Our hotel group's night staff spend much of their shift in lifts with room-service orders.
We want a delivery robot that takes orders to the guest's door and shows advertising on the way: 2,000 a year under a framework tender.

1. Carry 15 kg in two separately locked cabins, 7.5 kg each. One must take a box of 270 × 300 × 220 mm, the other 270 × 300 × 160 mm. A spilt 250 ml drink stays inside.
2. Turn round inside our existing charging niches, 600 mm wide. At most 1,100 mm high and 80 kg empty.
3. Travel at 1.2 m/s. Laden, climb 1 in 8 ramps, and hold there with power on or off. Cross 20 mm lift gaps and 10 mm floor strips.
4. Notice people, furniture and descending stairs. Stop from full speed within 0.7 m. Have an emergency stop with contacts to IEC 60947-5-1.
5. Stay upright under a 100 N push from any side, 950 mm up.
6. Survive 200 N leaning on top, a 200 N kick 100 mm up, 100 N down on a door's edge, 100 N from a door frame at shoulder height, a 150 N slap on the stop, a 100 N pull on a locked door, and 50 N pushing an open door past its end.
7. Doors open by themselves within 2.5 s and press with at most 25 N at the edge.
8. After a power failure, staff can remove the goods and roll the robot away.
9. Work 5 hours per charge at 120 W average. Use our docks: 29.4 V, 8 A; sprung contacts on a nose 126 wide, 24 high and 40 mm long, centred 153 mm up, positive above; infrared beacon 110 mm up.
10. Carry our partner's 21.5 inch portrait panel (292 × 496 × 19.5 mm, 3.6 kg, VESA MIS-D 100) and a 10.1 inch touch screen.
11. Hotel technicians change the battery with hand tools, robot standing.
12. Price: 6,000 euros ex works.

The maker should have assembly, wiring and test benches, a general metal and plastics workshop, and suppliers for mouldings, castings, extrusions, electronics, coatings and drives.

The designer's answer:

**A round drum in a 600 mm niche**

Turning inside 600 mm settles the plan. A square body with a 600 mm diagonal has sides of 424 mm, but cabin, door and display together need about 450 mm. A round base turns within its own outline. I make it 550 mm across, and the soft bumper reaches 281 mm from the centre. The corners of the display's frame reach furthest, 292 mm, so the turning circle is 584 mm.

The drive axle lies under the centre. With the axle 190 mm further back the robot would sweep 471 mm from it. The cabins are stacked, since side by side they don't fit, and the total height is 1,000 mm.

**Six wheels, all on the floor**

Two drive wheels stand 440 mm apart, with four 75 mm casters at 61 mm sideways and 193 mm fore and aft. One caster at each end could stand about 9 mm further out, but the diagonal tipping line, drawn through the swivels, would then pass 149 mm from the centre instead of 170 mm.

Six rigid wheels would lose grip on a strip, so the drive wheels are sprung. Each milled aluminium carrier slides on two 12 mm posts. Its spring is compressed by 23 mm at 4.6 N/mm: 105 N a side. With about 100 N of wheels and carriers, the drive wheels press down with 310 N. On a 10 mm strip that rises by 2 × 46 N to about 400 N, and the casters still carry some 370 N of the empty robot's 775 N.

Springs alone would leave the body leaning on the casters' narrow track: about 465 × 61 / 950 = 30 N sideways at the top would lift a pair. A 12 mm roll bar ties both carriers together, so the body leans on the drive track instead.

**Ramps and stopping**

At 94 kg laden, a 1 in 8 ramp pulls with 114 N. That is 4.7 N m per wheel, against 6.5 N m rated from a bought 6.5 inch hub motor. A geared motor of this power would have to lie inboard, where only 75 mm remains between carrier and battery tray. The hub needs no gearbox, which also serves the price.

Spring-applied 6 N m brakes in the hubs hold 2 × 6 / 0.0825 = 145 N without power. A red quarter-turn knob behind a bung releases them by cable.

The motors reach 1.5 m/s, from which braking at 2 m/s² would take 0.56 m. So the controller has to hold the robot to 1.2 m/s, which takes 0.36 m. Down ramps it is to allow 0.6 m/s and brake at 0.7 m/s². Its software isn't in the model yet. With the centre of mass about 330 mm up, 2 m/s² takes 79 × 2 × 0.33 / 0.386 = 135 N off a caster pair that carries about 232 N. Harder braking would soon skid the tyres: laden, it already takes 188 N from 310 N of wheel load.

**A steel cage that carries the doors**

A 100 N load near a door's free edge puts 31.5 N m into its hinges. Hung on a plastic shell, the door would creep out of its 1.5 mm gap. So four 20 mm square steel tubes rise from the deck, tied by bent 2 mm galvanised plates and a rear bulkhead. A 100 N push 950 mm up gives 69.5 N m at their feet, or 22 MPa if the four tubes share it.

The base is a 6 mm steel plate and a 4 mm deck, laser cut, 144 mm apart on turned spacers and the guide posts. Under the base plate hangs a steel slab of 164 × 280 × 25 mm, 9 kg of ballast against a push. At 2,000 a year, cutting and bending need no large casting tools.

**Doors that move, yield and lock**

There is no room for a gearmotor on the hinge line. It sits above the cabin, 90 mm away, and drives the door through a 35 mm crank and a link in a parallelogram, so door and crank turn alike. The link stays at least 38° from dead centre at both ends.

The 1.5 N m worm motor holds the door where it stops. A tolerance ring slips at 2 N m, which is 6 N at the edge, 340 mm out. The same slip lets staff pull a door open without power, by a hollow ridge moulded near its free edge, once a second cable knob has drawn the latch bolts. That knob lies under the front ring, behind two screws; this keeps guests from it, but whether night staff can carry a hex key is still to be asked of the hotel group.

Each cabin is a moulded tub pressed onto a foam gasket. The doorway starts 20 mm above the floor, which holds back about 2 litres standing level. A sill of 3.5 mm would hold 0.34 litres, but in braking a spilt drink piles up 18 mm high and would run over it.

**Skins at this price**

The shells, skirts, doors and tubs are injection-moulded ABS, mostly 2.5 to 3 mm thick. Thermoformed skins need cheaper tools, but every boss, lap and opening would be glued or trimmed by hand, 2,000 times a year. Steel skins of 1.5 mm over about 1.5 m² would add 13 kg, where the mass limit leaves 1 kg beside the ballast named under 5.

Moulding asks for draft and for bosses along the draw, so the body splits at its sides into front and rear. The skirt's inner face stands 1 mm outside the base plates: a kick lands on steel.

**Power, sensors and leads**

The 25.2 V, 30 Ah pack holds 756 Wh, or 6.3 hours at 120 W. It lies low and forward, against the display's weight. Charging strips sit in a slot at the back and feed the pack through ideal diodes, so that they are dead to the touch.

A lidar looks out of a groove above the base, two more scan upright planes from the shoulders, and a camera tilted 45° sees the floor to about 2.2 m ahead. A contact edge covers the front 150°.

The stop button cuts the door drives and starts braking. A timer then drops both drive relays after 0.9 s, whatever the controller does. Wheel leads rise in slack loops that take the suspension's travel; the trunk runs up a rear tube.

**Building it, and changing the pack**

Drive units, roll bar and posts go onto the base plate, then tray, deck and electronics. Uprights, skirts, ballast, casters and cage plates follow, then front shell, doors, tubs, bulkhead, rear shell with display, and cap. The two ring halves go on last.

To change the pack, a technician removes the front ring (two screws), the front skirt (four from above, one plug) and the strap (two), unplugs the pack's two leads and slides it out forwards.

**Check against the brief**

1. Cabins: met. They are 300 mm wide, 335 deep, and 250 and 180 high. Spill: met standing level and in steady braking, when 250 ml piles up √(2 × 250,000 × 0.204 / 300) = 18 mm high behind the 20 mm sill. A 1 in 8 ramp tilts it less, even with 0.7 m/s² of braking on the way down. The surge of a sudden stop is to be tested; if it tops the sill, the doors need a seal along it, which they lack. The upper doorway keeps 163 mm for its 160 mm box. Load: met, 74 N spread over each 2 mm steel shelf bends it with about 15 MPa. Locks: met, one latch a door.
2. Turning circle 584 mm: it fits the niche only if the robot stands within 8 mm of the middle, so that is to be tested; if the controls can't hold it, the display's frame must get narrower. Height 1,000 mm: met. Mass: to be weighed. The pieces add up to 69 kg, I allow 1 kg for wiring and the boards' components, and the ballast under 5 makes it 79 kg, only 1 kg below the limit.
3. Speed: met, 1.2 m/s as held under 4. Ramp: met with the ballast under 5, at 4.7 N m a wheel and 114 N against 145 N of brake; it needs tyre friction of 0.37. Lift gap: met, a caster drops 1.4 mm. Strip: to be tested. Starting against one laden, ballast included, needs about 284 N from 310 N of wheel load, friction 0.92, so it needs a run-up. Stopped against a strip it may stay stuck, which larger casters or stiffer drive springs have to mend, though either leaves less against the push under 5.
4. Stopping: to be tested. From 1.5 m/s on the level, 0.56 m of braking would leave 0.09 s for the controls to react; laden and down a ramp, 2 m/s² would need tyre friction of 0.98. Held to 1.2 m/s, the robot leaves them 0.28 s at friction 0.61. Held to 0.6 m/s down ramps, it stops at 0.7 m/s² in 0.26 m at friction 0.58, ballast included in all. Sensing: to be tested. Stop contacts: to be confirmed for the bought switch.
5. Push: to be tested. The sprung wheels help to tip the robot, and without ballast it would go over at about 687 × 123 / 950 = 89 N toward the display. Casters about 12 mm further out would mend that too, but the base would then sweep about 587 mm and leave 6 mm a side in the niche. With 9 kg of steel under the base plate it takes 775 × 123 / 950 = 100 N, and more as the steel lies low. That barely passes, so the tilt is to be worked out from the measured centre of mass, diagonally too, and the push is to be tested toward display and doors with the ballast in. If it falls short, the casters must move out. Laden, the ramp then pulls with 114 N, and starting against a strip takes a run-up. Sideways I estimate 125 N, to be tested.
6. Knocks: all to be tested. The door's edge may already droop 0.8 mm of its 1.5 mm gap through play. A door pushed past its end can load one M4 hinge screw with nearly 3 kN. The door's bending under load and that screw's seat in the 2 mm tube wall are to be worked out before release.
7. Doors: met, 2.1 s with the bolt's release, and 6 N.
8. Power failure: rolling away is met, as the red knob frees both brakes and no gearbox drags. Removing the goods is to be tested: it takes a hex key, and then a pull of about 6 N on each door's ridge. Without the ridge, the doors would have to be prised open at their 1.5 mm gap.
9. Endurance: met at 120 W, 600 of 756 Wh, until ageing has cost the pack a fifth; that average is to be tested. Dock: met on nominal size, with strips 30.5 mm inside the bead for the 40 mm nose. The slot leaves it only 2 mm above and below, so the tolerances of dock, floor and casters are to be added up.
10. Screens: met, with the panel's 292 × 496 × 19.5 mm on its 100 mm VESA holes and the 10.1 inch screen in the cap.
11. Battery change: met, with eight screws and three plugs, none from below.
12. Price: not costed; parts and labour must be summed against the 6,000 euros before the tender. Hub motors, bent sheet, moulded skins and small worm motors serve it.

design.py (build123d, millimetres) builds the pieces and their assembly, and ends with product, the parts list, where each made piece names the folder of its shop programs. Its other words: bodies: what moves as one, the first standing still; joins: how the copies of a body hold; joints: a tree, each at 0 in the pose drawn; stops: copies that meet at the end of a range; loops: pins that close a linkage; followers: pushed along until they touch; rolls: how it runs on the floor; springs: their two ends; cables: drawn only; order: each copy with the way it comes from, and how far; show: about six seconds of the product at work; along: threaded on before the wire is fixed; bends: pressed aside as the other moves; carries: the load of its use; yearly: how many are made in a year; spec: the ratings, loads, sizes and flows of such a product; drives: what moves each axis; tools: tool points with their payload; harnesses: wires and cables with their ends, holds and runs, cut to length. Part 1 of 4:

FILE: design.py
"""Two-cabin hotel delivery robot. The display faces -y; the doors and forward travel are toward +y."""

import functools
import math

from build123d import *


X, Y, Z = Vector(1, 0, 0), Vector(0, 1, 0), Vector(0, 0, 1)


def corners(x, y, about=(0, 0)):
    return [(about[0] + i * x, about[1] + j * y) for j in (1, -1) for i in (1, -1)]


def pair(x, y, about=(0, 0)):
    return [(about[0] + i * x, about[1] + y) for i in (1, -1)]


def polar(length, degrees):
    return Vector(length, 0).rotate(Axis.Z, degrees)


def slope(degrees):
    return math.tan(math.radians(degrees))


# ---------------------------------------------------------------- sizes

# Mouldings, sheet and fasteners
WALL, THIN_WALL, POCKET_WALL, DRAFT, SEAM = 3, 2.5, 2, 1.2, 0.5
LAP, LIP, LAP_PLAY, RIB_DRAFT = 5, 1.4, 0.35, 0.6  # at the side seams the rear half's lip lies over the front half's tongue
FINGER, FINGER_PLAY = (3.5, 1.3), 0.9  # fingers behind the tongue make a groove of it
BOSS_D, PILOT_D = 8.4, 3.4  # for ST4.2 thread-forming screws
SHEET_T, BRACKET_T, TAB_W, TAB_H, TAB_HOLE = 2, 4, 18, 21, 14
PITCH = {2: 0.4, 3: 0.5, 4: 0.7, 5: 0.8, 6: 1, 12: 1, 16: 1, 22: 1}
TAP_ROOM = 2  # pitches of drilled hole beyond a blind thread
CLEAR = {2: 2.4, 3: 3.4, 4: 4.5, 6: 6.6}
CLINCH_NUT = {3: (4.2, 1.4, 6.4, 1.5), 4: (5.4, 1.4, 7.9, 2), 6: (8.8, 2.2, 11.1, 4.1)}  # hole, shank length, body across and high
RIVET_HOLE, RIVET_FLANGE, RIVET_L, KNURL = 6, 0.8, 9, 0.08
GROMMET_HOLE, GROMMET_BORE = 28, 22
TIE_SLOT, TIE_BRIDGE = (9, 4), 5  # a tie's place is x, y and the cable's heading

# Base drum
SKIRT_R, SKIRT_Z, BEAD_R, BEAD_Z = 271, 30, 275, 44
RING_Z, RING_TOP, RING_TOP_R = 250, 345, 257
RING_LEAN = (SKIRT_R - RING_TOP_R) / (RING_TOP - RING_Z)
JOGGLE_Y, RING_SIDE_Z, RING_SCREW_Y, RING_PLAY = (-20, 3), 290, -10, 0.3
SLIT_W, SLIT_H, SLIT_Z = 30, 2.5, 297  # vent in the back of the ring
SLOT_W, SLOT_H, SLOT_Z = 145, 33, 153
RECEIVER_Z, RECEIVER_D, INLET_Z, INLET_D = 110, 12, 66, 16
PANEL_Y, PANEL_T, FITTING_L = -270, 3.5, 18  # flat seats of receiver and inlet
HOLDER_Y, HOLDER_SCREW_X = -243, 82
STRIP_L, STRIP_W, STRIP_T, STRIP_PITCH, STUD_X = 120, 10, 1.5, 14, 45
STUD_L, NUT_H, LUG_T = 12, 2.4, 0.8  # M3 stud, nut and ring terminal
BUMPER_Z, BUMPER_H, BUMPER_T, BUMPER_ARC, BUMPER_LEAD_X, BUMPER_LEAD_D = 64, 12, 10, 150, 50, 9  # it stands 6 proud of the bead
LEAD_NOTCH = (16, 19)  # in both plates' edges: the bumper's lead comes away with the skirt
GROOVE_TOP, WAIST_R, WAIST_FRONT, WAIST_REAR = 366, 239, 153, -95  # lidar groove

# Body: z, half width, rear depth, rear fullness, front depth, front fullness (2 is round, 7 nearly square)
SKIN = [
    (340, 252, 252, 2.0, 252, 2.0),
    (396, 242, 247, 2.2, 247, 2.2),
    (452, 230, 242, 2.6, 239, 2.6),
    (508, 217, 239, 3.2, 228, 3.2),
    (564, 206, 237, 4.0, 217, 4.2),
    (620, 199, 236, 4.9, 209, 5.3),
    (676, 196, 236, 5.7, 206, 6.0),
    (732, 197, 236, 6.4, 205, 6.0),
    (788, 201, 237, 6.9, 205, 5.5),
    (844, 207, 238, 7.1, 205, 4.9),
    (900, 212, 239, 7.0, 205, 4.6),
    (956, 216, 240, 6.6, 205, 4.4),
    (1012, 218, 240, 6.2, 205, 4.3),
]

# Head
HEIGHT, CROWN_R, CAP_Z, CAP_EDGE_R = 1000, 1500, 966, 6
CAP_SKIN = [(806, 219.7, 243.3, 6.5, 207.3, 4.3), (1014, 215.4, 239, 6.5, 203, 4.3)]  # as SKIN; the cap's sides lean in by the draft
BROW_Y, BROW_ANGLE, BROW_H = 60, 19, 15  # the seam turns down here, under the sloping face
INSERT_W, INSERT_D, INSERT_R, INSERT_Y, INSERT_T = 178, 44, 12, -150, 2
MEMBRANE_T = 0.3  # keeps water out of the speaker slits
TOUCH_GLASS, TOUCH_BODY, TOUCH_LIT = (320, 166, 2), (232, 150, 6), (217, 136)  # 10.1 inch
TOUCH_ALONG = 44
CAP_SCREWS, BUNG_Z = pair(122, INSERT_Y) + pair(169, 40), 982.5
CAP_TABS, CAP_RIB, CAP_TAB_W, CAP_TAB_DROP = corners(207.4, 30), (16, 1.3), 10, 7  # they locate the shells' top edges

# Display
BEZEL_W, BEZEL_H, BEZEL_R, BEZEL_Z, BEZEL_Y = 320, 540, 16, 691, -246
LIT_W, LIT_H, DISPLAY_Z = 268, 476, 686
DISPLAY_BODY, LEDGE_Y, VENT_D = (292, 496, 20), -223, 16
BEZEL_SCREWS = pair(112, 432) + pair(112, 946)
VESA = corners(50, 50, (0, DISPLAY_Z))  # VESA MIS-D 100, M4

# Stop button
STOP_Z, STOP_RECESS_Y, STOP_FACE_Y, STOP_TRAVEL = 380, -232, -270, 4
STOP_CAP_H, STOP_SOCKET_L, PLUNGER_D, PLUNGER_L = 10, 20, 16, 35  # fingers hook behind the rim to pull it out
STOP_SEAT_Y, WELL, WELL_R, COLLAR_WALL = -218, 34, 5, 1.6  # the switch sits at the bottom of a square well
SLEEVE_WALL, SLEEVE_PLAY = 1.2, 0.2  # the cap's greased sleeve slides in the well, which guides and keys it
STOP_RIM_Y = STOP_FACE_Y + STOP_CAP_H
WELL_L = STOP_SEAT_Y - STOP_RIM_Y - STOP_TRAVEL - SEAM
BELL = [(47, -29, 5), (33, 19, 22), (0, 37, 8)]  # half outline about the switch: x, z, corner radius
STOP_HOLE, KEY_W, KEY_OVER = 22.3, 3.2, 24.1  # IEC 60947-5-1, with its key notch

# Shoulder pods
POD_X, POD_HALF, POD_Z, POD_SHOULDER, POD_ANGLE = 257, 36, 795, 897, 54
POD_WINDOW, POD_WINDOW_AT, PANE_T = (18, 56), (234, 833), 1
POD_SEAT_X, POD_SCREWS, POD_NECK = 217, pair(19, 872), 52
SIDE_LIDAR_SCREWS = pair(14, POD_WINDOW_AT[1])

# Chassis
PLATE_R, CHASSIS_Z, CHASSIS_T, DECK_Z, DECK_T = 267, 96, 6, 246, 4  # a knocked skirt lands on the plates' edges
CHASSIS_TOP, DECK_TOP = CHASSIS_Z + CHASSIS_T, DECK_Z + DECK_T
SPACERS, SPACER_D, SPACER_L = corners(205, 110) + [(0, -172)], 16, DECK_Z - CHASSIS_TOP  # the battery slides out at the front
PILLARS, PILLAR_D, PILLAR_L = corners(205, 65), 12, RING_TOP + RING_PLAY - DECK_TOP
NECK_D, NECK_L = 8, WALL + RING_PLAY  # the ring's forked lugs slide onto the pillars' necks
END_THREAD_L = 14
SKIRT_BRACKETS, SKIRT_BOSS_Z, SKIRT_BRACKET_TAPS = corners(150, 205), (126, 220), (14, 28)  # they hang from the deck, screwed from above
CHASSIS_GROMMETS = [(0, -215)]
BALLAST, BALLAST_SCREWS = (164, 280, 25), corners(60, 110)  # 9 kg under the plate, against a push; the casters swivel clear of it
PACK_GROMMET, RELEASE_GROMMET = (126, 138), (218, 32)
DECK_GROMMETS = [(112, 0), (-112, 0), PACK_GROMMET, (40, -210), RELEASE_GROMMET, (-112, -188)]
DECK_TIES = {"wheel 1": (104, -60, 90), "wheel 2": (-104, 60, 90), "bumper front": (97, 176, 90), "bumper middle": (112, 62, 135), "bumper side": (134, -22, 90),
             "network": (-140, -20, 90), "network rear": (-141, -95, 90), "trunk": (85, -166, 0), "charging": (-55, -180, 0),
             "pack": (146, 70, 100), "breaker": (149, 32, 90), "battery side": (140, -122, 90), "battery rear": (100, -186, 0), "battery": (15, -184, 0)}

# Running gear
WHEEL_D, WHEEL_W, RIM_D, TRACK = 165, 50, 132, 440
AXLE_D, AXLE_FLATS, AXLE_REACH, AXLE_Z = 16, 14, 70, WHEEL_D / 2
HUB_BEARING, HUB_BEARING_AT = (17, 35, 10), (-24, 12)  # 6003
BRAKE_D, BRAKE_L, BRAKE_AT = 72, 18, -6.2  # inside the wound core; its springs apply it whenever the supply is off
POST_X, POST_Y, POST_D, DROOP, BUMP = 170, 52, 12, 20, 15
RUNNING_PLAY, BUSH_PRESS, BUSH_FLANGE, BOND_PLAY = 0.05, 0.06, 1, 0.03
BUSH_D, BUSH_L = 21, 30  # LM12UU
BUFFER_D, BUFFER_BORE, BUFFER_T = 30, 11.5, 3
CARRIER_T, CARRIER_L, CARRIER_H, LUG_L = 32, 136, 76, 52
CARRIER_Z = CHASSIS_TOP + BUFFER_T + DROOP
CARRIER_TOP = CARRIER_Z + CARRIER_H
FREE_BUMP = 12  # the wheels ride over a 10 mm strip on the coil springs alone
BUMP_SPRING_L = DECK_Z - CARRIER_TOP - FREE_BUMP
CLAMP_H, CLAMP_GAP, CLAMP_SCREW_Y, AXLE_SLOT = 18, 1, 14, AXLE_D + 0.2
LUG_DROP = CARRIER_Z - AXLE_Z - CLAMP_GAP / 2
SPRING_D, SPRING_WIRE, SPRING_COILS, SPRING_FREE = 26, 2.8, 11, 96  # 105 N a side: grip for 10 degrees laden; the casters keep the rest
SPRING_POCKET = (27, 28)
SPRING_L = DECK_Z - CARRIER_TOP + SPRING_POCKET[1]
GUIDE_D, GUIDE_L = 18, SPRING_L - BUMP
CASTERS, CASTER_D, CASTER_TRAIL, CASTER_HOLES, CASTER_PLATE_T = corners(61, 193), 75, 20, 25, 3  # as far fore and aft as they can swivel
BAR_D, BAR_ARM, BAR_BEND_R, BAR_Z, BAR_PLAY = 12, 100, 24, 135, 0.1  # the roll bar makes both wheels rise and fall together
BAR_BUSH, BAR_SEAT_L = (14, 20, 12), 14  # outside, flange, length
CARRIER_X = POST_X - CARRIER_T / 2
BAR_TIP_X, BAR_ARM_X = CARRIER_X + BAR_SEAT_L - 1, CARRIER_X - BAR_BEND_R - 4
BAR_GUIDES, BAR_GUIDE_T, BAR_GUIDE_WALL, BAR_GUIDE_HOLES = pair(90, -BAR_ARM), 20, 12, [(0, 30), (0, -30)]
LIMITER_D = 11  # steel sleeves take the screws' preload off the acetal
BRAKE_CABLE_AT = Vector(0, -26, -44)  # on the hub: where the cable of the brake's hand release leaves

# Supply and computers
BATTERY, PAD, PAD_SQUEEZED, STRAP_W = (150, 260, 105), (44, 220, 6), 4, 50
BATTERY_AT, STRAP_H = (0, 80), BATTERY[2] + PAD_SQUEEZED + SHEET_T  # forward, against the display's weight
STRAP_SCREWS, TRAY_SCREWS, TRAY_L, TONGUE = pair(15, 148), pair(55, -148), 316, (30, 8)
BREAKER_AT, BREAKER_HOLES, FINGER_HOLE = Vector(240, -42, RING_SIDE_Z), 21, 25  # worked through the ring's right side
BREAKER_FOOT = [(BREAKER_AT.X - back, BREAKER_AT.Y) for back in (11, 25)]
BREAKER_STUDS, BREAKER_STUD_L = [(12, 0, 45), (-12, 0, 45)], 9  # load, line
RELEASES = pair(238, RELEASE_GROMMET[1])  # quarter-turn cable releases: the brakes' on the right behind a bung, the latches' on the left under the ring
RELEASE, RELEASE_HOLES, KNOB_D, KNOB_HOLE, RELEASE_TURN, BOWDEN_D = (46, 26, 28), pair(19, 0), 26, 40, 90, 4
RELEASE_FOOT = [(-12, 29), (-12, -29)]
DRIVER_AT, DRIVER, DRIVER_HOLES = (0, -2), (150, 80, 31), corners(60, 45)
NAVIGATOR_AT, NAVIGATOR, NAVIGATOR_HOLES = (0, 110), (120, 84, 45), corners(45, 47)
LIDAR_Y, LIDAR_Z, LIDAR_D, LIDAR_HOLES, MOUNT_HOLES = 208, 305, 58, corners(20, 18), corners(50, 15)
TABLET_AT, TABLET, TABLET_HOLES = (-50, 55), (140, 80, 22), corners(55, 45)
SPEAKERS, SPEAKER, SPEAKER_HOLES = pair(31, INSERT_Y + 3), (52, 46, 60), [(0, 29), (0, -29)]
FAN_AT, FAN_HOLES = (-115, -100), [(16, 16), (-16, -16)]
HEAD_GROMMETS = [(70, 50), (140, 30)]
DRIVE_TIES = {"switches": (122, 68, 90), "camera front": (0, 75, 90), "camera": (100, -5, 0), "latch": (-136, 70, 90)}
HEAD_TIES = {"switches": DRIVE_TIES["switches"], "camera": (36, 86, 125), "lidar outer": (-135, -30, 0), "lidar inner": (-20, -35, 0), "sound": (-42, -70, 90),
             "display": (82, -140, 90), "latch": DRIVE_TIES["latch"], "latches": (-110, -55, 0)}

# Boards: middle and size
BOARD_T, BOARD_R, BOARD_LIFT, BOARD_EDGE = 1.6, 3, 8, 5
POWER_AT, POWER_BOARD = (-60, -115), (140, 100)
BASE_AT, BASE_BOARD = (80, -115), (90, 70)
DOOR_AT, DOOR_BOARD = (75, -60), (120, 84)

# Upper frame and cabins
UPRIGHT_X, UPRIGHT_Y, TUBE, TUBE_WALL = 169, 130, 20, 2
UPRIGHTS = corners(UPRIGHT_X, UPRIGHT_Y)
FOOT, FOOT_HOLES = (30, 66, 5), [(0, 23), (0, -23)]
UPRIGHT_Z = DECK_TOP + FOOT[2]
CABIN_W, CABIN_D, CABIN_R, CABIN_FLARE = 300, 335, 12, 7
CABINS = LOWER, UPPER = (381, 250), (698, 180)  # floor and clear height
JAMB_Y, DOORWAY_HALF, HINGE_RELIEF, SILL, LINTEL, DOOR_GAP = 160, 178, 6, 6, 21.5, 1.5
BREATHER_D = 8
SPILL_SILL = 20  # from a cabin's floor to its doorway: braking piles a spilt drink up 18 high
GASKET_W, GASKET_T, GASKET_SQUEEZED = 6.5, 3, 2  # between a liner's mouth and the jamb, whose sill keeps a spill in the tub
BULKHEAD_Y, BULKHEAD_HALF, BULKHEAD_TAB_X, BULKHEAD_TOP = -190, 112, 90, 900
HOOK_Z, HOOK_X, HOOK_W, HOOK_NECK, HOOK_DROP, HANGER_SCREWS = 440, 85, 20, 12, 3, pair(40, -205)
SEAL, FOAM_R = (10, 170, 4.5), 2  # foam strip that a door's free edge shuts on
GUARDS = [(8, 276, 6), (8, 206, 6)]  # foam strips that keep fingers out of the hinge gaps
SHELL_SCREW_Z = (420, 560, 800)
WING_X, WING_END = 192.6, (190, 96)  # the drive plate's edge backs the side seam
CAMERA, CAMERA_Y, CAMERA_SCREW_X = (90, 20, 50), 155, 30
FLOOR_CAMERA, FLOOR_TILT = (90, 18, 12), 45  # it sees the floor from 0.12 to 2.2 m ahead of the bumper
FLOOR_TAB_Y, FLOOR_TAB_H, FLOOR_TAB_HOLE, FLOOR_WINDOW_H = 182, 29, 23, 23
SURROUND, SURROUND_Y, SURROUND_LEAN = (108, 31, 2), 206, 1.5  # the black oval on the band between the doors

# Door drive: a parallelogram of crank, link and hinge bracket
HINGE, DOOR_SWING, DOOR_STOP, DOOR_EDGE_X = Vector(165, 173), 100, 102, 174
LEVER_L, LEVER_ANGLE, LINK_L, LINK_ANGLE, LINK_W, LINK_T = 35, 185, 90, 225, 12, 3
MOTOR_AT, LEVER = HINGE + polar(LINK_L, LINK_ANGLE), polar(LEVER_L, LEVER_ANGLE)
PIN_D, SHOULDER_L, CRANK_T, CRANK_W = 6, 4, 10, 22
HUB_D, HUB_FLANGE, CRANK_BORE = 14, (18, 1.5), 16  # a tolerance ring between hub and crank slips at 2 N m
EAR_RISE, PLATE_RISE = 9.5, 16.5  # doorway to the bracket's top ear, and from there to the motor's plate
BRACKET_H, BRACKET_Y, BRACKET_X = 186, 185, (98, 142)
HINGE_BOSSES = corners(13, 60, (120, -BRACKET_H / 2))
ARM_Z, ARM_W, ARM_SCREW_X = HINGE_BOSSES[0][1], (38, 20), -110  # two tapered arms of the bracket back the leaf out to its free edge
DOOR_SCREWS = HINGE_BOSSES + [(ARM_SCREW_X, z) for z in (ARM_Z, -BRACKET_H - ARM_Z)]
DOOR_PEGS, PEG_HOLE = [(120, -BRACKET_H / 2), (-85, ARM_Z)], 8.8  # they locate the leaf in a hole and a slot of the bracket
GRIP, GRIP_AT, GRIP_L = (14, 62, 5), (-150, 180), 40  # width, height and corner radius at the root, which lies inside the leaf
DOWEL_D, DOWEL_L, DOWEL_DEPTH, DOWEL_HOLE, DOWEL_Z = 3, 10, 7, 3.1, (8, -8)  # two locate each hinge block on the upright
BLOCK_H, BLOCK_X, KNUCKLE_R, HINGE_BUSH_D = 14, (-8, 10), 7, 8
HEEL_X, HEEL_Y, HEEL_H, TAIL_L = -3.2, -10, 24, 13.2  # about the pin: each ear's tail lands on its block's heel at the door's stop
BLOCK_DROP = BRACKET_T + BUSH_FLANGE + BLOCK_H / 2
BLOCK_AT = (-BLOCK_DROP, BLOCK_DROP + SEAM - BRACKET_H)
PIN_PLAY = 0.7
PIN_GRIP, CLIP_D, CLIP_T, CLIP_GROOVE = BRACKET_T + BUSH_FLANGE + BLOCK_H + PIN_PLAY, 5, 0.7, 0.75  # DIN 6799 size 5
MOTOR_HOLES = pair(9, 9) + pair(9, -24)
SWITCH, SWITCH_HOLES, SWITCH_GAP = (20, 10, 6.4), pair(4.75, 9), 1.5
LEAF_L, LEAF_T, SWITCH_TIP, SWITCH_PIN, TIP_STROKE = 16.5, 0.3, 8, 6.5, 2.1  # the pin goes in 0.8 of its 1.3 mm, and switches at 0.5
LEAF_ROOT = Vector(SWITCH_TIP - LEAF_L, SWITCH_GAP, -SWITCH[2] / 2)
LEAF_ANGLES = [math.degrees(math.asin((SWITCH_GAP - LEAF_T + stroke) / LEAF_L)) for stroke in (0, TIP_STROKE)]  # off the case: pressed, free
SHUT_REACH, OPEN_REACH, OPEN_RELIEF = 34, 13, 7  # shaft to the levers' tips; the open switch's case is turned out of the crank's way

# Door latch: a sprung, bevelled solenoid bolt snaps into a notch in the door's strike
LATCH, LATCH_AT, LATCH_HOLES = (50, 28, 20), (-108, 136), [(7, 9), (43, -9)]
BOLT, BOLT_OUT, BOLT_STROKE, BOLT_PLAY, BOLT_GUIDE, BOLT_BEVEL = 10, 10, 9, 1.5, 24, 8
STRIKE_X, STRIKE_Y, STRIKE_TOP, STRIKE_W = -120, 181, 7, 16
STRIKE_SCREWS = pair(9, STRIKE_TOP - TAB_HOLE, (STRIKE_X, 0))


def doorway_top(cabin):
    return cabin[0] + cabin[1] + CABIN_FLARE


def doorway_middle(cabin):
    return (cabin[0] + doorway_top(cabin)) / 2


def ear_z(cabin):
    return doorway_top(cabin) + EAR_RISE


SHELF_Z = [floor - THIN_WALL - SHEET_T for floor, _ in CABINS]
DRIVE_Z, TOP_Z = (ear_z(cabin) + PLATE_RISE for cabin in CABINS)
HEAD_Z = TOP_Z + SHEET_T
UPRIGHT_L = HEAD_Z - UPRIGHT_Z
CAMERA_Z, FLOOR_WINDOW_Z = TOP_Z - CAMERA[1] / 2, DRIVE_Z + 12
FLOOR_SEAT = Pos(0, FLOOR_TAB_Y, DRIVE_Z) * Rot(-FLOOR_TILT, 0, 0) * Pos(0, 0, FLOOR_TAB_HOLE)
LINER_BOSS_INSET = 8  # a liner is pressed beside its floor and roof, where its back wall is stiff
LINER_SCREWS = [corners(BULKHEAD_TAB_X, height / 2 - LINER_BOSS_INSET, (0, height / 2)) for _, height in CABINS]
SWITCH_PLACES = [  # the crank's flank presses one lever at each end of its swing
    Pos(MOTOR_AT) * Rot(0, 0, LEVER_ANGLE) * Pos(SHUT_REACH - SWITCH_TIP, CRANK_W / 2),
    Pos(MOTOR_AT) * Rot(0, 0, LEVER_ANGLE - DOOR_SWING) * Pos(OPEN_REACH, -CRANK_W / 2) * Rot(0, 0, 180 - OPEN_RELIEF) * Pos(-SWITCH_TIP, 0),
]
BROW = Plane(Pos(0, BROW_Y, CAP_Z) * Rot(-BROW_ANGLE, 0, 0) * Pos(0, TOUCH_ALONG, BROW_H))
INSERT_SEAT = Plane(Pos(0, 0, HEIGHT - CROWN_R) * Rot(math.degrees(math.asin(-INSERT_Y / CROWN_R)), 0, 0) * Pos(0, 0, CROWN_R - 3.5))
RELEASE_FEET = [Pos(x, y, DECK_TOP) * Rot(0, 0, 180 * (x < 0)) for x, y in RELEASES]
RELEASE_SEAT = Plane((-SHEET_T, 0, RING_SIDE_Z - DECK_TOP), x_dir=Y, z_dir=X)


# ---------------------------------------------------------------- shared features

def facing(y, x=0, z=0):
    """An upright sketch plane at y, with x to the right and z up; it looks toward -y."""
    return Plane((x, y, z), x_dir=X, z_dir=-Y)


def rod(d, start, along, length):
    return Solid.make_cylinder(d / 2, length, Plane(start, z_dir=along))


def tapered(plane, width, height, radius, length, draft):
    """A rounded rectangle drawn out along the plane's normal; it widens by the draft."""
    grow = abs(length) * slope(draft)
    with BuildPart() as block:
        for offset, more in ((0, 0), (length, grow)):
            with BuildSketch(plane.offset(offset)):
                RectangleRounded(width + 2 * more, height + 2 * more, radius + more)
        loft(ruled=True)
    return block.part


def bosses(tips, along):
    """Screw bosses that grow from their tips toward a wall."""
    return [Solid.make_cone(BOSS_D / 2, BOSS_D / 2 + 60 * slope(0.7), 60, Plane(tip, z_dir=along)) for tip in tips]


def pilots(tips, along, room):
    """The bosses' holes, cored down to the wall of the room."""
    reach = lambda tip: min(d for p, _ in room.find_intersection_points(Axis(tip, along)) if (d := (p - tip).dot(along)) > 1)
    depths = [reach(Vector(tip)) - 0.4 for tip in tips]
    return [Solid.make_cone(PILOT_D / 2, PILOT_D / 2 - depth * slope(0.6), depth, Plane(tip, z_dir=along)) for tip, depth in zip(tips, depths)]


def flange(corner, out, up, width, height, root=None, t=SHEET_T, angle=90):
    """A bend of radius one thickness, with its leg; corner is the middle of its outer edge."""
    root, tip, inside = root or 4 * t, polar(height, angle), (-t * slope(angle / 2), t)
    with BuildPart() as bent:
        with BuildSketch(Plane(corner, x_dir=out, z_dir=out.cross(up))) as section:
            Polygon((-root, 0), (0, 0), tip, tip + polar(t, angle + 90), inside, (-root, t), align=None)
            for point, radius in (((0, 0), 2 * t), (inside, t)):
                fillet(section.vertices().sort_by_distance(point)[0], radius)
        extrude(amount=width / 2, both=True)
    return bent.part


def threads(d, mouths, along, length, male=False):
    return [{"male": male, "d": d, "pitch": PITCH[d], "from": list(Vector(p)), "to": list(Vector(p) + along * length)} for p in mouths]


def seats(d, mouths, along, length):
    """Drilled holes for clinch and rivet nuts, which go in at the mouths."""
    return [{"d": d, "at": Vector(p), "along": along, "length": length} for p in mouths]


def drilled(name):
    return [rod(*seat.values()) for nuts in NUT_SEATS[name].values() for seat in nuts]


def tapped(holes):
    """Plain bores at the threads' major diameter."""
    ways = [(t, Vector(t["to"]) - Vector(t["from"])) for t in holes if not t["male"]]
    return [rod(t["d"], Vector(t["from"]), way, way.length) for t, way in ways]


def tapped_blind(holes):
    """The same, with the tap drill's room beyond each thread."""
    cores = [rod(t["d"] - t["pitch"], Vector(t["to"]), Vector(t["to"]) - Vector(t["from"]), TAP_ROOM * t["pitch"]) for t in holes]
    return tapped(holes) + cores


def moved(points, by):
    return [Vector(p) + Vector(by) for p in points]


def board_holes(size, about=(0, 0)):
    return corners(size[0] / 2 - BOARD_EDGE, size[1] / 2 - BOARD_EDGE, about)


DRIVE_THREADS = threads(2, [(at * Pos(p)).position for at in SWITCH_PLACES for p in SWITCH_HOLES], Z, SHEET_T)
TAB_SCREW_Z = [z + TAB_HOLE for z in SHELF_Z] + [z + SHEET_T - TAB_HOLE for z in (DRIVE_Z, TOP_Z)]
CASTER_SCREWS = [p for at in CASTERS for p in corners(CASTER_HOLES, CASTER_HOLES, at)]
BAR_GUIDE_SCREWS = [p for at in BAR_GUIDES for p in moved(BAR_GUIDE_HOLES, at)]
FOOT_SCREWS = [p for at in UPRIGHTS for p in moved(FOOT_HOLES, at)]
BRACKET_SCREWS = [(x, y - math.copysign(back, y)) for x, y in SKIRT_BRACKETS for back in SKIRT_BRACKET_TAPS]
DECK_UNIT_SCREWS = moved(DRIVER_HOLES, DRIVER_AT) + moved(NAVIGATOR_HOLES, NAVIGATOR_AT) + moved(MOUNT_HOLES, (0, LIDAR_Y)) + BREAKER_FOOT
DECK_UNIT_SCREWS += [(foot * Pos(p)).position - Z * DECK_TOP for foot in RELEASE_FEET for p in RELEASE_FOOT]
DECK_STANDOFFS = board_holes(POWER_BOARD, POWER_AT) + board_holes(BASE_BOARD, BASE_AT)
HEAD_UNIT_SCREWS = moved(TABLET_HOLES, TABLET_AT) + [p for at in SPEAKERS for p in moved(SPEAKER_HOLES, at)]
POD_BRACKET_SCREWS = corners(UPRIGHT_X, 18)
BLOCK_ROOT = Vector(UPRIGHT_X, UPRIGHT_Y + TUBE / 2) - HINGE

NUT_SEATS = {  # piece: its nuts and their holes
    "Deck": {"Deck nut": seats(CLINCH_NUT[6][0], FOOT_SCREWS, Z, DECK_T)},
    "Upright": {"Rivet nut": seats(RIVET_HOLE, [(0, -TUBE / 2, z - UPRIGHT_Z) for z in TAB_SCREW_Z], Y, TUBE_WALL)},
    "Shelf": {"Shelf nut": seats(CLINCH_NUT[4][0], [(x, y, SHEET_T - TAB_HOLE) for x, y in pair(BULKHEAD_TAB_X, BULKHEAD_Y + SHEET_T)], -Y, SHEET_T)},
    "Top plate": {"Head nut": seats(CLINCH_NUT[4][0], CAP_SCREWS + HEAD_UNIT_SCREWS + POD_BRACKET_SCREWS, Z, SHEET_T),
                  "Small head nut": seats(CLINCH_NUT[3][0], board_holes(DOOR_BOARD, DOOR_AT) + moved(FAN_HOLES, FAN_AT), Z, SHEET_T)},
    "Bulkhead": {"Bulkhead nut": seats(CLINCH_NUT[4][0], [(x, y, BULKHEAD_TOP - SHEET_T) for x, y in HANGER_SCREWS], Z, SHEET_T)},
}

THREADS = {
    "Chassis plate": threads(6, CASTER_SCREWS + BAR_GUIDE_SCREWS + BALLAST_SCREWS, Z, CHASSIS_T) + threads(4, moved(STRAP_SCREWS + TRAY_SCREWS, BATTERY_AT), Z, CHASSIS_T),
    "Deck": threads(4, DECK_UNIT_SCREWS, Z, DECK_T) + threads(3, DECK_STANDOFFS, Z, DECK_T),
    "Guide post": threads(6, [(0, 0, 0)], Z, END_THREAD_L) + threads(6, [(0, 0, SPACER_L)], -Z, END_THREAD_L),
    "Deck spacer": threads(6, [(0, 0, 0)], Z, END_THREAD_L) + threads(6, [(0, 0, SPACER_L)], -Z, END_THREAD_L),
    "Spring guide": threads(6, [(0, 0, GUIDE_L)], -Z, END_THREAD_L),
    "Ring pillar": threads(4, [(0, 0, 0)], Z, 10) + threads(4, [(0, 0, PILLAR_L)], -Z, 10),
    "Wheel carrier": threads(6, [(0, y, -LUG_DROP) for y in (CLAMP_SCREW_Y, -CLAMP_SCREW_Y)], Z, END_THREAD_L),
    "Skirt bracket": threads(4, [(0, -back, 0) for back in SKIRT_BRACKET_TAPS], -Z, BRACKET_T),
    "Drive plate": DRIVE_THREADS,
    "Top plate": DRIVE_THREADS,
    "Hinge bracket": threads(4, [HINGE + LEVER], -Z, BRACKET_T),
    "Hinge block": threads(4, [BLOCK_ROOT], Y, 11),
    "Door crank": threads(4, [(LEVER_L, 0, 0)], Z, CRANK_T),
    "Clutch hub": threads(4, [(0, HUB_D / 2, CRANK_T / 2)], -Y, HUB_D / 2 - 2),
    "Door latch": threads(3, LATCH_HOLES, -Z, 5),
    "Strip stud": threads(3, [(0, 0, STRIP_T)], Z, STUD_L - STRIP_T, male=True),
    "Rivet nut": threads(4, [(0, 0, -RIVET_L)], Z, 5.5),
    **{name: threads(d, [(0, 0, -CLINCH_NUT[d][1])], Z, CLINCH_NUT[d][1] + CLINCH_NUT[d][3])
       for name, d in (("Deck nut", 6), ("Shelf nut", 4), ("Head nut", 4), ("Small head nut", 3), ("Bulkhead nut", 4), ("Ring nut", 4))},
    "Standoff": threads(3, [(0, 0, 0)], -Z, 5, male=True) + threads(3, [(0, 0, BOARD_LIFT)], -Z, 6),
    "Link pin": threads(4, [(0, 0, -SHOULDER_L)], -Z, 5, male=True),
    "Door motor": threads(3, MOTOR_HOLES, Z, 6),
    "Breaker": threads(3, pair(BREAKER_HOLES, 0), Z, 6) + threads(5, BREAKER_STUDS, Z, BREAKER_STUD_L, male=True),
    "Brake release": threads(3, RELEASE_HOLES, -Z, 6),
    "Latch release": threads(3, RELEASE_HOLES, -Z, 6),
    "Lidar": threads(3, LIDAR_HOLES, Z, 6),
    "Side lidar": threads(3, pair(SIDE_LIDAR_SCREWS[0][0], 0), Z, 6),
    "Depth camera": threads(3, pair(CAMERA_SCREW_X, 0), Y, 6),
    "Floor camera": threads(3, pair(CAMERA_SCREW_X, 0), Y, 6),
    "Display": threads(4, [(x, 0, z - DISPLAY_Z) for x, z in VESA], -Y, 9),
    "Stop switch": threads(22, [(0, 0, 0)], -Z, 12, male=True),
    "Stop switch nut": threads(22, [(0, 0, 0)], Z, 4),
    "Dock receiver": threads(12, [(0, 0, 0)], -Z, 12, male=True),
    "Receiver nut": threads(12, [(0, 0, 0)], Z, 4),
    "Charge inlet": threads(16, [(0, 0, 0)], -Z, 12, male=True),
    "Inlet nut": threads(16, [(0, 0, 0)], Z, 4),
}

# Sockets of the bought units: plug, mouth, way out and way along the pins, in the unit's own frame
PLUGS = {"XT90 2": (21.6, 10.6, 10.5), "XT30 2": (10.6, 5.6, 6.5), "RJ45": (14, 13.4, 13.5), "USB-A": (16.4, 8.4, 12.5), "USB-C": (12.4, 7, 7), "HDMI": (20.4, 10.4, 9.5),
         "JST VH 2": (8.4, 9, 7.5), "JST XH 2": (7.8, 6.2, 5.5), "JST XH 4": (12.8, 6.2, 5.5), "JST PH 2": (6.4, 5, 5), "JST PH 3": (8.4, 5, 5),
         "JST PH 4": (10.4, 5, 5), "JST PH 6": (14.4, 5, 5), "JST PH 8": (18.4, 5, 5), "MR30": (12.2, 6, 6.5)}
SOCKETS = {
    "Battery": {"power": ("XT90 2", (BATTERY[0] / 2, 58, 60), X, Y), "charge": ("XT30 2", (BATTERY[0] / 2, 90, 60), X, Y)},
    "Brake release": {"link": ("JST PH 2", (0, 0, -RELEASE[2]), -Z, X)},
    "Wheel driver": {
        "power": ("XT90 2", (-22, -22, DRIVER[2]), Z, X),
        "bus": ("JST PH 3", (25, -28, DRIVER[2]), Z, X),
        "stop": ("JST PH 2", (-62, -30, DRIVER[2]), Z, X),
        "brake 1": ("JST XH 2", (45, -18, DRIVER[2]), Z, Y),
        "brake 2": ("JST XH 2", (-45, -18, DRIVER[2]), Z, Y),
        "phases 1": ("MR30", (45, 0, DRIVER[2]), Z, Y),
        "encoder 1": ("JST PH 8", (45, 22, DRIVER[2]), Z, Y),
        "phases 2": ("MR30", (-45, 0, DRIVER[2]), Z, Y),
        "encoder 2": ("JST PH 8", (-45, 22, DRIVER[2]), Z, Y)},
    "Navigation computer": {
        "power": ("JST VH 2", (-10, -30, NAVIGATOR[2]), Z, X),
        "serial": ("JST PH 3", (10, -30, NAVIGATOR[2]), Z, X),
        "lidar": ("JST PH 4", (0, 0, NAVIGATOR[2]), Z, X),
        "network": ("RJ45", (-NAVIGATOR[0] / 2, -20, 28), -X, Y)},
    "Display computer": {
        "network": ("RJ45", (-TABLET[0] / 2, -20, 11), -X, Y),
        "camera 1": ("USB-A", (TABLET[0] / 2, -28, 13), X, Y),
        "camera 2": ("USB-A", (TABLET[0] / 2, -8, 13), X, Y),
        "video": ("HDMI", (-22, -TABLET[1] / 2, 13), -Y, X),
        "touch": ("USB-C", (-50, -TABLET[1] / 2, 13), -Y, X),
        "sound": ("JST PH 4", (10, -TABLET[1] / 2, 13), -Y, X),
        "power": ("JST XH 4", (35, -TABLET[1] / 2, 13), -Y, X)},
    "Display": {"video": ("HDMI", (-80, 0, 238), Y, X), "power": ("JST XH 2", (80, 0, 238), Y, X)},
    "Touch screen": {"link": ("USB-C", (-80, -70, -12), -Y, X)},
    "Lidar": {"link": ("JST PH 4", (0, -30, 16), -Y, X)},
    "Side lidar": {"link": ("JST PH 4", (0, 19, 5), Y, X)},
    "Depth camera": {"link": ("USB-C", (0, 0, 0), -Y, X)},
    "Charge inlet": {"link": ("XT30 2", (0, 0, -FITTING_L), -Z, X)},
    "Door motor": {"link": ("JST PH 6", (0, -72, 12.5), -Y, X)},
    "Stop switch": {"contacts": ("JST XH 4", (0, -8, -24), -Y, X)},
}


def sockets(unit):
    """A pocket for each plug, round the tongue that carries the contacts."""
    with BuildPart() as pockets:
        for plug, at, out, row in SOCKETS[unit].values():
            width, height, depth = PLUGS[plug]
            with BuildSketch(Plane(at, x_dir=row, z_dir=-out)):
                Rectangle(width, height)
                Rectangle(width - 4, 1.2, mode=Mode.SUBTRACT)
            extrude(amount=depth)
    return list(pockets.solids())


# ---------------------------------------------------------------- outer forms; inset gives the same form further in

def skin_point(row, turn):
    """A point of one level of the body. Both halves lean in from the side seam by the draft."""
    z, half, rear, rear_n, front, front_n = row
    c, s = math.cos(turn), math.sin(turn)
    deep, n = (front, front_n) if s > 0 else (rear, rear_n)
    k = (abs(c) ** n + abs(s) ** n) ** (-1 / n)
    return Vector((half - slope(DRAFT) * deep * abs(s) * k) * c * k, deep * s * k, z)


def lofted(rows, inset):
    sections, steps = [], 28
    for below, row, above in zip(rows[:1] + rows, rows, rows[1:] + rows[-1:]):
        points = []
        for turn in (k * math.pi / steps for k in range(2 * steps + 1)):
            along = skin_point(row, turn + 0.01) - skin_point(row, turn - 0.01)
            out = along.cross(skin_point(above, turn) - skin_point(below, turn)).normalized()
            points.append(skin_point(row, turn) - Vector(out.X, out.Y) * (inset / (1 - out.Z ** 2)))
        sections.append(Wire([Edge.make_spline(half, parameters=list(range(steps + 1))) for half in (points[:steps + 1], points[steps:])]))
    return Solid.make_loft(sections)


@functools.cache
def skin(inset):
    return lofted(SKIN, inset)


def side_view(points):
    """A y-z outline drawn right through the robot."""
    with BuildPart() as prism:
        with BuildSketch(Plane.YZ):
            Polygon(*points, align=None)
        extrude(amount=400, both=True)
    return prism.part


def cap_seam(lift):
    return [(-400, CAP_Z + lift), (BROW_Y, CAP_Z + lift), (400, CAP_Z + lift - (400 - BROW_Y) * slope(BROW_ANGLE))]


def under_seam(lift):
    return side_view([(-400, 0), (400, 0), *cap_seam(lift)[::-1]])


def skirt_section(inset):
    with BuildSketch(Plane.XZ) as section:
        Polygon((0, SKIRT_Z - 4), (BEAD_R - 10 - inset * 1.15, SKIRT_Z - 4), (BEAD_R + 1 - inset * 1.1, BEAD_Z), (SKIRT_R - inset, BEAD_Z + 12),
                (SKIRT_R - inset, RING_Z + 4), (0, RING_Z + 4), align=None)
        fillet(section.vertices().sort_by(Axis.X)[-1], 8 - inset)
    return section.sketch


def skirt_form(inset):
    with BuildPart() as form:
        revolve(skirt_section(inset), axis=Axis.Z)
    return form.part


def ring_form(inset):
    with BuildPart() as form:
        with BuildSketch(Plane.XZ) as section:
            Polygon((0, RING_Z), (SKIRT_R - inset, RING_Z), (RING_TOP_R - inset * (1 - RING_LEAN), RING_TOP - inset), (0, RING_TOP - inset), align=None)
            fillet(section.vertices().sort_by_distance((RING_TOP_R, RING_TOP))[0], 5 - inset)
        revolve(axis=Axis.Z)
    return form.part


def ring_side(side, y, inset=0):
    """A plane that touches the ring's right (1) or left (-1) side, and looks outward."""
    r = SKIRT_R - RING_LEAN * (RING_SIDE_Z - RING_Z)
    out = Vector(side * math.sqrt(r ** 2 - y ** 2), y) / r
    return Plane(out * r + Z * RING_SIDE_Z, z_dir=out + Z * RING_LEAN).offset(-inset / math.hypot(1, RING_LEAN))


def waist_form(inset):
    """The back wall of the lidar groove: a drum with a flat front."""
    with BuildPart() as form:
        with Locations((0, 0, RING_TOP + RING_PLAY + inset)):
            Cone(WAIST_R - inset, WAIST_R - inset + 40 * slope(2), 40, align=(Align.CENTER, Align.CENTER, Align.MIN))
        split(bisect_by=Plane((0, WAIST_FRONT - inset, RING_TOP), z_dir=(0, -1, slope(2))))
    return form.part


def bell(grow):
    """The outline of the stop cap."""
    points = BELL + [(-x, z, r) for x, z, r in BELL[1::-1]]
    with BuildSketch() as outline:
        Polygon(*[p[:2] for p in points], align=None)
        for x, z, radius in points:
            fillet(outline.vertices().sort_by_distance((x, z))[0], radius)
        if grow:
            offset(amount=grow)
    return outline.sketch


def bell_block(plane, grow, length, draft):
    with BuildPart() as block:
        loft([plane * bell(grow).face(), plane.offset(length) * bell(grow + length * slope(draft)).face()], ruled=True)
    return block.part


def well_block(plane, grow, length, draft):
    return tapered(plane, WELL + 2 * grow, WELL + 2 * grow, WELL_R + grow, length, draft)


@functools.cache
def rear_form(inset):
    """The body with a flat ledge for the display: raised where the body is round, sunk where it is full."""
    ledge, side = facing(LEDGE_Y + inset, z=BEZEL_Z), inset * POCKET_WALL / WALL
    with BuildPart() as form:
        add(skin(inset))
        add(tapered(ledge, BEZEL_W - 2 - 2 * inset, BEZEL_H + 3 - 2 * inset, BEZEL_R + 1 - inset, -70, DRAFT))
        add(tapered(ledge, BEZEL_W + 1 + 2 * side, BEZEL_H + 1 + 2 * side, BEZEL_R + SEAM + side, 40, DRAFT), mode=Mode.SUBTRACT)
        add(bell_block(facing(STOP_RECESS_Y + inset, z=STOP_Z), 0.8 + side, 30, DRAFT), mode=Mode.SUBTRACT)
        if not inset:  # a collar lengthens the well
            mouth = STOP_SEAT_Y - WELL_L
            add(well_block(facing(mouth, z=STOP_Z), COLLAR_WALL + WELL_L * slope(RIB_DRAFT), mouth - STOP_RECESS_Y, RIB_DRAFT))
        add(well_block(facing(STOP_SEAT_Y + inset, z=STOP_Z), side, WELL_L + inset + 1, RIB_DRAFT), mode=Mode.SUBTRACT)
    return form.part


def door_span(cabin):
    """Middle and height of a door's recess."""
    low, high = cabin[0] - SILL, doorway_top(cabin) + LINTEL
    return (low + high) / 2, high - low


@functools.cache
def front_form(inset):
    """The body with a recess for each door"""
    side = inset * POCKET_WALL / WALL
    with BuildPart() as form:
        add(skin(inset))
        for middle, height in map(door_span, CABINS):
            jamb = facing(JAMB_Y - inset, HINGE_RELIEF / 2, middle)
            add(tapered(jamb, 2 * (DOORWAY_HALF + side) + HINGE_RELIEF, height + 2 * inset, 1.5 + inset, -100, 0.8), mode=Mode.SUBTRACT)
    return form.part


def door_grip(cabin, inset):
    """A hollow ridge near a door's free edge, to pull it open by"""
    width, height, radius = GRIP
    with BuildPart() as form:
        with BuildSketch(Plane((*GRIP_AT, ear_z(cabin) - BRACKET_H / 2), x_dir=X, z_dir=Y)):
            RectangleRounded(width - 2 * inset, height - 2 * inset, radius - inset)
        extrude(amount=GRIP_L - inset, taper=DRAFT)
        if not inset:
            fillet(form.edges().group_by(Axis.Y)[-1], 2)
    return form.part


@functools.cache
def door_form(cabin, inset):
    """A door: the body's skin with a rim on three sides, open toward the hinge"""
    middle, height = door_span(cabin)
    rim = inset * THIN_WALL / WALL + DOOR_GAP
    with BuildPart() as form:
        add(tapered(facing(JAMB_Y + WALL - inset, 20, middle), 2 * (DOORWAY_HALF + 20 - rim), height - 2 * rim, 6 - rim, -100, -0.8))
        add(skin(inset), mode=Mode.INTERSECT)
        add(door_grip(cabin, inset))
        if cabin == UPPER:  # notch for the head camera
            notch = 2 * (rim + SEAM)
            add(tapered(facing(CAMERA_Y, z=CAMERA_Z + 10), CAMERA[0] + notch, CAMERA[1] + 20 + notch, 6 + rim, -70, 2), mode=Mode.SUBTRACT)
    return form.part


@functools.cache
def cap_form(inset):
    """The crowned top with its sloping face, the seats of insert and touch screen, and four screw wells."""
    with BuildPart() as form:
        add(lofted(CAP_SKIN, inset))
        split(bisect_by=BROW.offset(-inset), keep=Keep.BOTTOM)
        with Locations((0, 0, HEIGHT - CROWN_R)):
            Sphere(CROWN_R - inset, rotation=(0, 90, 0), mode=Mode.INTERSECT)
        fillet([e for e in form.edges() if min((e @ 0).Z, (e @ 1).Z) > CAP_SKIN[0][0] + 1], CAP_EDGE_R - inset)
        add(tapered(INSERT_SEAT.offset(-inset), INSERT_W + 1 + 2 * inset, INSERT_D + 1 + 2 * inset, INSERT_R + SEAM + inset, 12, 8), mode=Mode.SUBTRACT)
        seat = BROW.offset(-TOUCH_GLASS[2] - inset)
        add(tapered(seat, TOUCH_GLASS[0] + 2 + inset, TOUCH_GLASS[1] + 2 + inset, 41 + inset / 2, 12, BROW_ANGLE + 3), mode=Mode.SUBTRACT)
        with Locations(*[(x, y, HEAD_Z + WALL - inset) for x, y in CAP_SCREWS]):
            Cone(5 + inset, 5 + inset + 100 * slope(DRAFT), 100, align=(Align.CENTER, Align.CENTER, Align.MIN), mode=Mode.SUBTRACT)
    return form.part


def pod_form(inset):
    reach = 70
    spread, face = reach * slope(DRAFT), POD_X - inset
    low, high = POD_Z + inset, POD_SHOULDER - inset * slope(45 - POD_ANGLE / 2)
    with BuildPart() as form:
        with BuildSketch(Plane.XZ):
            Polygon((face - reach, low - spread), (face, low), (face, high), (face - reach, high + reach * slope(POD_ANGLE)), align=None)
        extrude(amount=2 * POD_HALF, both=True)
        with BuildSketch():
            half = POD_HALF - inset
            Polygon((face - reach, -half - spread), (face, -half), (face, half), (face - reach, half + spread), align=None)
        extrude(amount=2 * HEIGHT, mode=Mode.INTERSECT)
        fillet([e for e in form.edges() if e.center().X > face - reach + 1], 5 - inset)
    return form.part


def body_section(inset):
    """The right-hand half of the body at its side seam."""
    side = max((edge for edge in skin(0).edges() if abs((edge @ 0.5).Y) < SEAM), key=lambda edge: (edge @ 0.5).X).translate(X * -inset)
    low, high = sorted((side @ 0, side @ 1), key=lambda end: end.Z)
    return Face(Wire([side, *Wire.make_polygon([high, Z * high.Z, Z * low.Z, low], close=False).edges()]))


def flank(gap):
    """All that lies inboard of the body's right-hand side line, moved out by the gap."""
    with BuildPart() as inboard:
        extrude(body_section(-gap).translate(Y * -150), amount=300, dir=Y)
    return inboard.part


def inside_lap(section, draft=RIB_DRAFT):
    """All that lies inboard of a lap's face, on both sides, with its draft."""
    with BuildPart() as inboard:
        extrude(section.translate(Y * -SEAM / 2), amount=2 * LAP, dir=(slope(draft), 1, 0))
        mirror(about=Plane.YZ)
    return inboard.part


def lip_rebate(section):
    return inside_lap(section(LIP))


def tongue_rebate(section):
    with BuildPart() as rebate:
        Box(4 * BEAD_R, 2 * LAP + SEAM, 4 * HEIGHT)
        add(inside_lap(section(LIP + LAP_PLAY)), mode=Mode.SUBTRACT)
    return rebate.part


def liner_form(height, outset, length):
    """A cabin's room, from its back wall along +y. The floor is level; sides and ceiling flare"""
    with BuildPart() as form:
        for y in (-outset, length):
            flare = CABIN_FLARE * y / CABIN_D
            with BuildSketch(facing(y, z=(height + flare) / 2)):
                RectangleRounded(CABIN_W + flare + 2 * outset, height + flare + 2 * outset, CABIN_R + outset + flare / 2)
        loft(ruled=True)
    return form.part


# ---------------------------------------------------------------- shells

def frame_opening(z):
    """The hole in ring and waist cover that the uprights and cables pass, with a lug on each pillar."""
    with BuildSketch(Plane.XY.offset(z)) as opening:
        Circle(WAIST_R - 7)
        split(bisect_by=facing(WAIST_FRONT - 8))
        with Locations(*PILLARS):
            Circle(22, mode=Mode.SUBTRACT)
            Circle(2.5)
    return opening.sketch


def skirt_tips(side):
    return [(x, y, z) for x, y in SKIRT_BRACKETS if y * side > 0 for z in SKIRT_BOSS_Z]


def skirt_half(side, tips):
    room = skirt_form(WALL)
    with BuildPart() as half:
        add(skirt_form(0))
        add(room - bosses(tips, Y * side), mode=Mode.SUBTRACT)
        edge, rebate = (SEAM / 2, tongue_rebate) if side > 0 else (LAP - SEAM / 2, lip_rebate)
        with Locations((0, edge + side * BEAD_R, (SKIRT_Z + RING_Z - SEAM) / 2)):
            Box(4 * BEAD_R, 2 * BEAD_R, RING_Z - SEAM - SKIRT_Z, mode=Mode.INTERSECT)
        add([rebate(skirt_section), *pilots(tips, Y * side, room)], mode=Mode.SUBTRACT)
    return half.part


def make_front_skirt():
    with BuildPart() as skirt:
        add(skirt_half(1, skirt_tips(1)))
        add(rod(BUMPER_LEAD_D, (BUMPER_LEAD_X, 0, BUMPER_Z), Y, BEAD_R), mode=Mode.SUBTRACT)
    return skirt.part


def make_rear_skirt():
    with BuildPart() as skirt:
        add(skirt_half(-1, skirt_tips(-1) + [(x, y, SLOT_Z) for x, y in pair(HOLDER_SCREW_X, HOLDER_Y)]))
        with BuildSketch(facing(HOLDER_Y, z=SLOT_Z)):
            RectangleRounded(SLOT_W + SEAM, SLOT_H + SEAM, 5)
        extrude(amount=40, mode=Mode.SUBTRACT)
        for z, d in ((RECEIVER_Z, RECEIVER_D), (INLET_Z, INLET_D)):
            add(rod(d + 14, (0, PANEL_Y + PANEL_T, z), -Y, WALL))
            add(rod(d + 11, (0, PANEL_Y, z), -Y, 10), mode=Mode.SUBTRACT)
            add(rod(d + SEAM, (0, HOLDER_Y, z), -Y, 40), mode=Mode.SUBTRACT)
    return skirt.part

def ring_half(side):
    """With the two side screws out, each half of the shoulder ring slides from under the body and lays the deck open."""
    with BuildPart() as ring:
        add(ring_form(0))
        add(ring_form(WALL), mode=Mode.SUBTRACT)
        extrude(frame_opening(RING_TOP), amount=-WALL, mode=Mode.SUBTRACT)
        with BuildSketch(Plane.XY.offset(RING_TOP)):  # for the lidar and the pillars' necks
            SlotCenterPoint((0, WAIST_FRONT), (0, LIDAR_Y), LIDAR_D + 4)
            for x, y in PILLARS[:2]:
                SlotCenterPoint((x, 0), (x, y), NECK_D + RING_PLAY)
        extrude(amount=-WALL, mode=Mode.SUBTRACT)
        split(bisect_by=Plane((0, side * SEAM / 2, 0), z_dir=Y * side))  # side seams
    return ring.part


def joggled_ring():
    """The front half, with a joggle that lies behind each end of the rear half"""
    (rear, front), height, inside = JOGGLE_Y, RING_TOP - RING_Z, SKIRT_R - WALL - THIN_WALL
    lean = height * slope(RIB_DRAFT)
    with BuildPart() as ring:
        add(ring_form(WALL))
        with Locations((0, 0, RING_Z + height / 2)):
            Cone(inside, inside - height * RING_LEAN, height, mode=Mode.SUBTRACT)
        add(side_view([(rear, RING_Z), (front, RING_Z), (front + lean, RING_TOP), (rear + lean, RING_TOP)]), mode=Mode.INTERSECT)
        add(ring_half(1))
    return ring.part


def make_front_ring():
    with BuildPart() as ring:
        add(joggled_ring())
        with Locations(*[ring_side(side, RING_SCREW_Y, WALL) for side in (1, -1)]):
            Cylinder(CLINCH_NUT[4][0] / 2, 4 * WALL, mode=Mode.SUBTRACT)
        with Locations(ring_side(1, RELEASES[0][1])):  # to the brake release
            Cylinder(KNOB_HOLE / 2, 4 * WALL, mode=Mode.SUBTRACT)
    return ring.part


RING_HOLES = [(1, RING_SCREW_Y, CLEAR[4]), (-1, RING_SCREW_Y, CLEAR[4]), (1, BREAKER_AT.Y, FINGER_HOLE)]  # side, y, diameter


def ring_slit():
    return tapered(facing(-RING_TOP_R, z=SLIT_Z), SLIT_W, SLIT_H, 1, 60, DRAFT)


def make_rear_ring():
    with BuildPart() as ring:
        add(ring_half(-1))
        add(ring_slit(), mode=Mode.SUBTRACT)
        for side, y, d in RING_HOLES:
            with Locations(ring_side(side, y)):
                Cylinder(d / 2, 4 * WALL, mode=Mode.SUBTRACT)
    return ring.part


def make_waist_cover():
    with BuildPart() as cover:
        with BuildSketch(Plane.XY.offset(GROOVE_TOP)):  # roof of the groove
            Circle(WAIST_R + 4)
        extrude(amount=WALL)
        add(waist_form(0))
        add(waist_form(WALL), mode=Mode.SUBTRACT)
        split(bisect_by=Plane.XY.offset(GROOVE_TOP + WALL), keep=Keep.BOTTOM)
        extrude(frame_opening(RING_TOP + RING_PLAY), amount=WALL, mode=Mode.SUBTRACT)
        split(bisect_by=Plane((0, WAIST_REAR, RING_TOP), z_dir=(0, 1, slope(3))))
    return cover.part


def pod_notches(side):
    """Where the pods' brackets and leads cross the side seams."""
    return tapered(facing(-side * LAP, z=HEAD_Z + 3), 4 * POD_X, 23, 2.5, -side * (POD_NECK / 2 + 2 + LAP), -DRAFT)


def seam_ribs():
    """Ribs along the rear shell's flanks, which end in the fingers"""
    levels = [(half, z) for z, half, *_ in SKIN[2:10] if abs(z - DRIVE_Z) > TAB_H]
    width = 2 * (WALL + FINGER_PLAY + FINGER[0])
    return [tapered(facing(LAP, x, z), width, FINGER[1], 0.2, 200, RIB_DRAFT) for level in levels for x, z in pair(*level)]


def make_rear_shell():
    edge = LAP - SEAM / 2
    with BuildPart() as shell:
        add(rear_form(0))
        add(rear_form(WALL) - seam_ribs(), mode=Mode.SUBTRACT)
        add(side_view([(-400, RING_TOP + SEAM), (edge, RING_TOP + SEAM), (edge, CAP_Z - 1), (-400, CAP_Z - 1)]), mode=Mode.INTERSECT)
        add([pod_notches(-1), lip_rebate(body_section) - inside_lap(body_section(WALL + FINGER_PLAY), -RIB_DRAFT)], mode=Mode.SUBTRACT)
        with BuildSketch(facing(LEDGE_Y + 2 * WALL)):
            with Locations(*BEZEL_SCREWS, *VESA):
                Circle(2.75)
            with Locations((0, DISPLAY_Z)):  # vent behind the display
                Circle(VENT_D / 2)
            with Locations(*[(at[0], DISPLAY_Z + at[2]) for _, at, *_ in SOCKETS["Display"].values()]):  # the display's plugs
                RectangleRounded(34, 22, 4)
        extrude(amount=30, mode=Mode.SUBTRACT)
        with BuildSketch(facing(STOP_SEAT_Y, z=STOP_Z)):
            Circle(STOP_HOLE / 2)
            Rectangle(KEY_W, KEY_OVER - STOP_HOLE / 2, align=(Align.CENTER, Align.MIN))
        extrude(amount=-WALL, mode=Mode.SUBTRACT)
    return shell.part


SHELL_TIPS = [(x, y, z) for z in SHELL_SCREW_Z for x, y in pair(UPRIGHT_X, UPRIGHT_Y + TUBE / 2)]
BREATHER = Vector(0, JAMB_Y, doorway_top(LOWER) + LINTEL / 2)


def make_front_shell():
    room = front_form(WALL)
    with BuildPart() as shell:
        add(front_form(0))
        add(room - [b.split(facing(JAMB_Y - 1)) for b in bosses(SHELL_TIPS, Y)], mode=Mode.SUBTRACT)
        add(side_view([(SEAM / 2, GROOVE_TOP), (400, GROOVE_TOP), *cap_seam(-1)[:0:-1], (SEAM / 2, CAP_Z - 1)]), mode=Mode.INTERSECT)
        add([tongue_rebate(body_section), pod_notches(1), rod(BREATHER_D, BREATHER, -Y, WALL), *pilots(SHELL_TIPS, Y, room)], mode=Mode.SUBTRACT)
        with BuildSketch(facing(JAMB_Y + 1)):
            for cabin in CABINS:
                rise = SPILL_SILL - CABIN_FLARE / 2
                with Locations((0, doorway_middle(cabin) + rise / 2)):  # doorway, with a lip and sill over the liner's mouth
                    RectangleRounded(CABIN_W, cabin[1] - rise, CABIN_R)
                with Locations((((HINGE + MOTOR_AT) / 2 + LEVER).X, ear_z(cabin) + SHOULDER_L / 2)):  # slot for the link
                    SlotOverall(LINK_L, 7)
                with Locations((STRIKE_X - 2, ear_z(cabin) + STRIKE_TOP - SHEET_T / 2)):  # slot for the strike
                    RectangleRounded(STRIKE_W + 9, 7, 2)
                with Locations(*[(HINGE.X + sum(BLOCK_X) / 2, ear_z(cabin) + z) for z in BLOCK_AT]):  # hinge blocks
                    Rectangle(BLOCK_X[1] - BLOCK_X[0] + 2 * SEAM, HEEL_H + 2)
        extrude(amount=WALL + 2, mode=Mode.SUBTRACT)
        for z, height, radius in ((CAMERA_Z, CAMERA[1] + 1, 6.5), (FLOOR_WINDOW_Z, FLOOR_WINDOW_H, 4)):
            add(tapered(facing(CAMERA_Y, z=z), CAMERA[0] + 1, height, radius, -60, RIB_DRAFT), mode=Mode.SUBTRACT)
    return shell.part


def make_camera_surround():
    with BuildPart() as surround:
        with BuildSketch():
            SlotOverall(*SURROUND[:2])
            RectangleRounded(FLOOR_CAMERA[0] + 1, FLOOR_WINDOW_H, 4, mode=Mode.SUBTRACT)
        extrude(amount=SURROUND[2])
    return surround.part
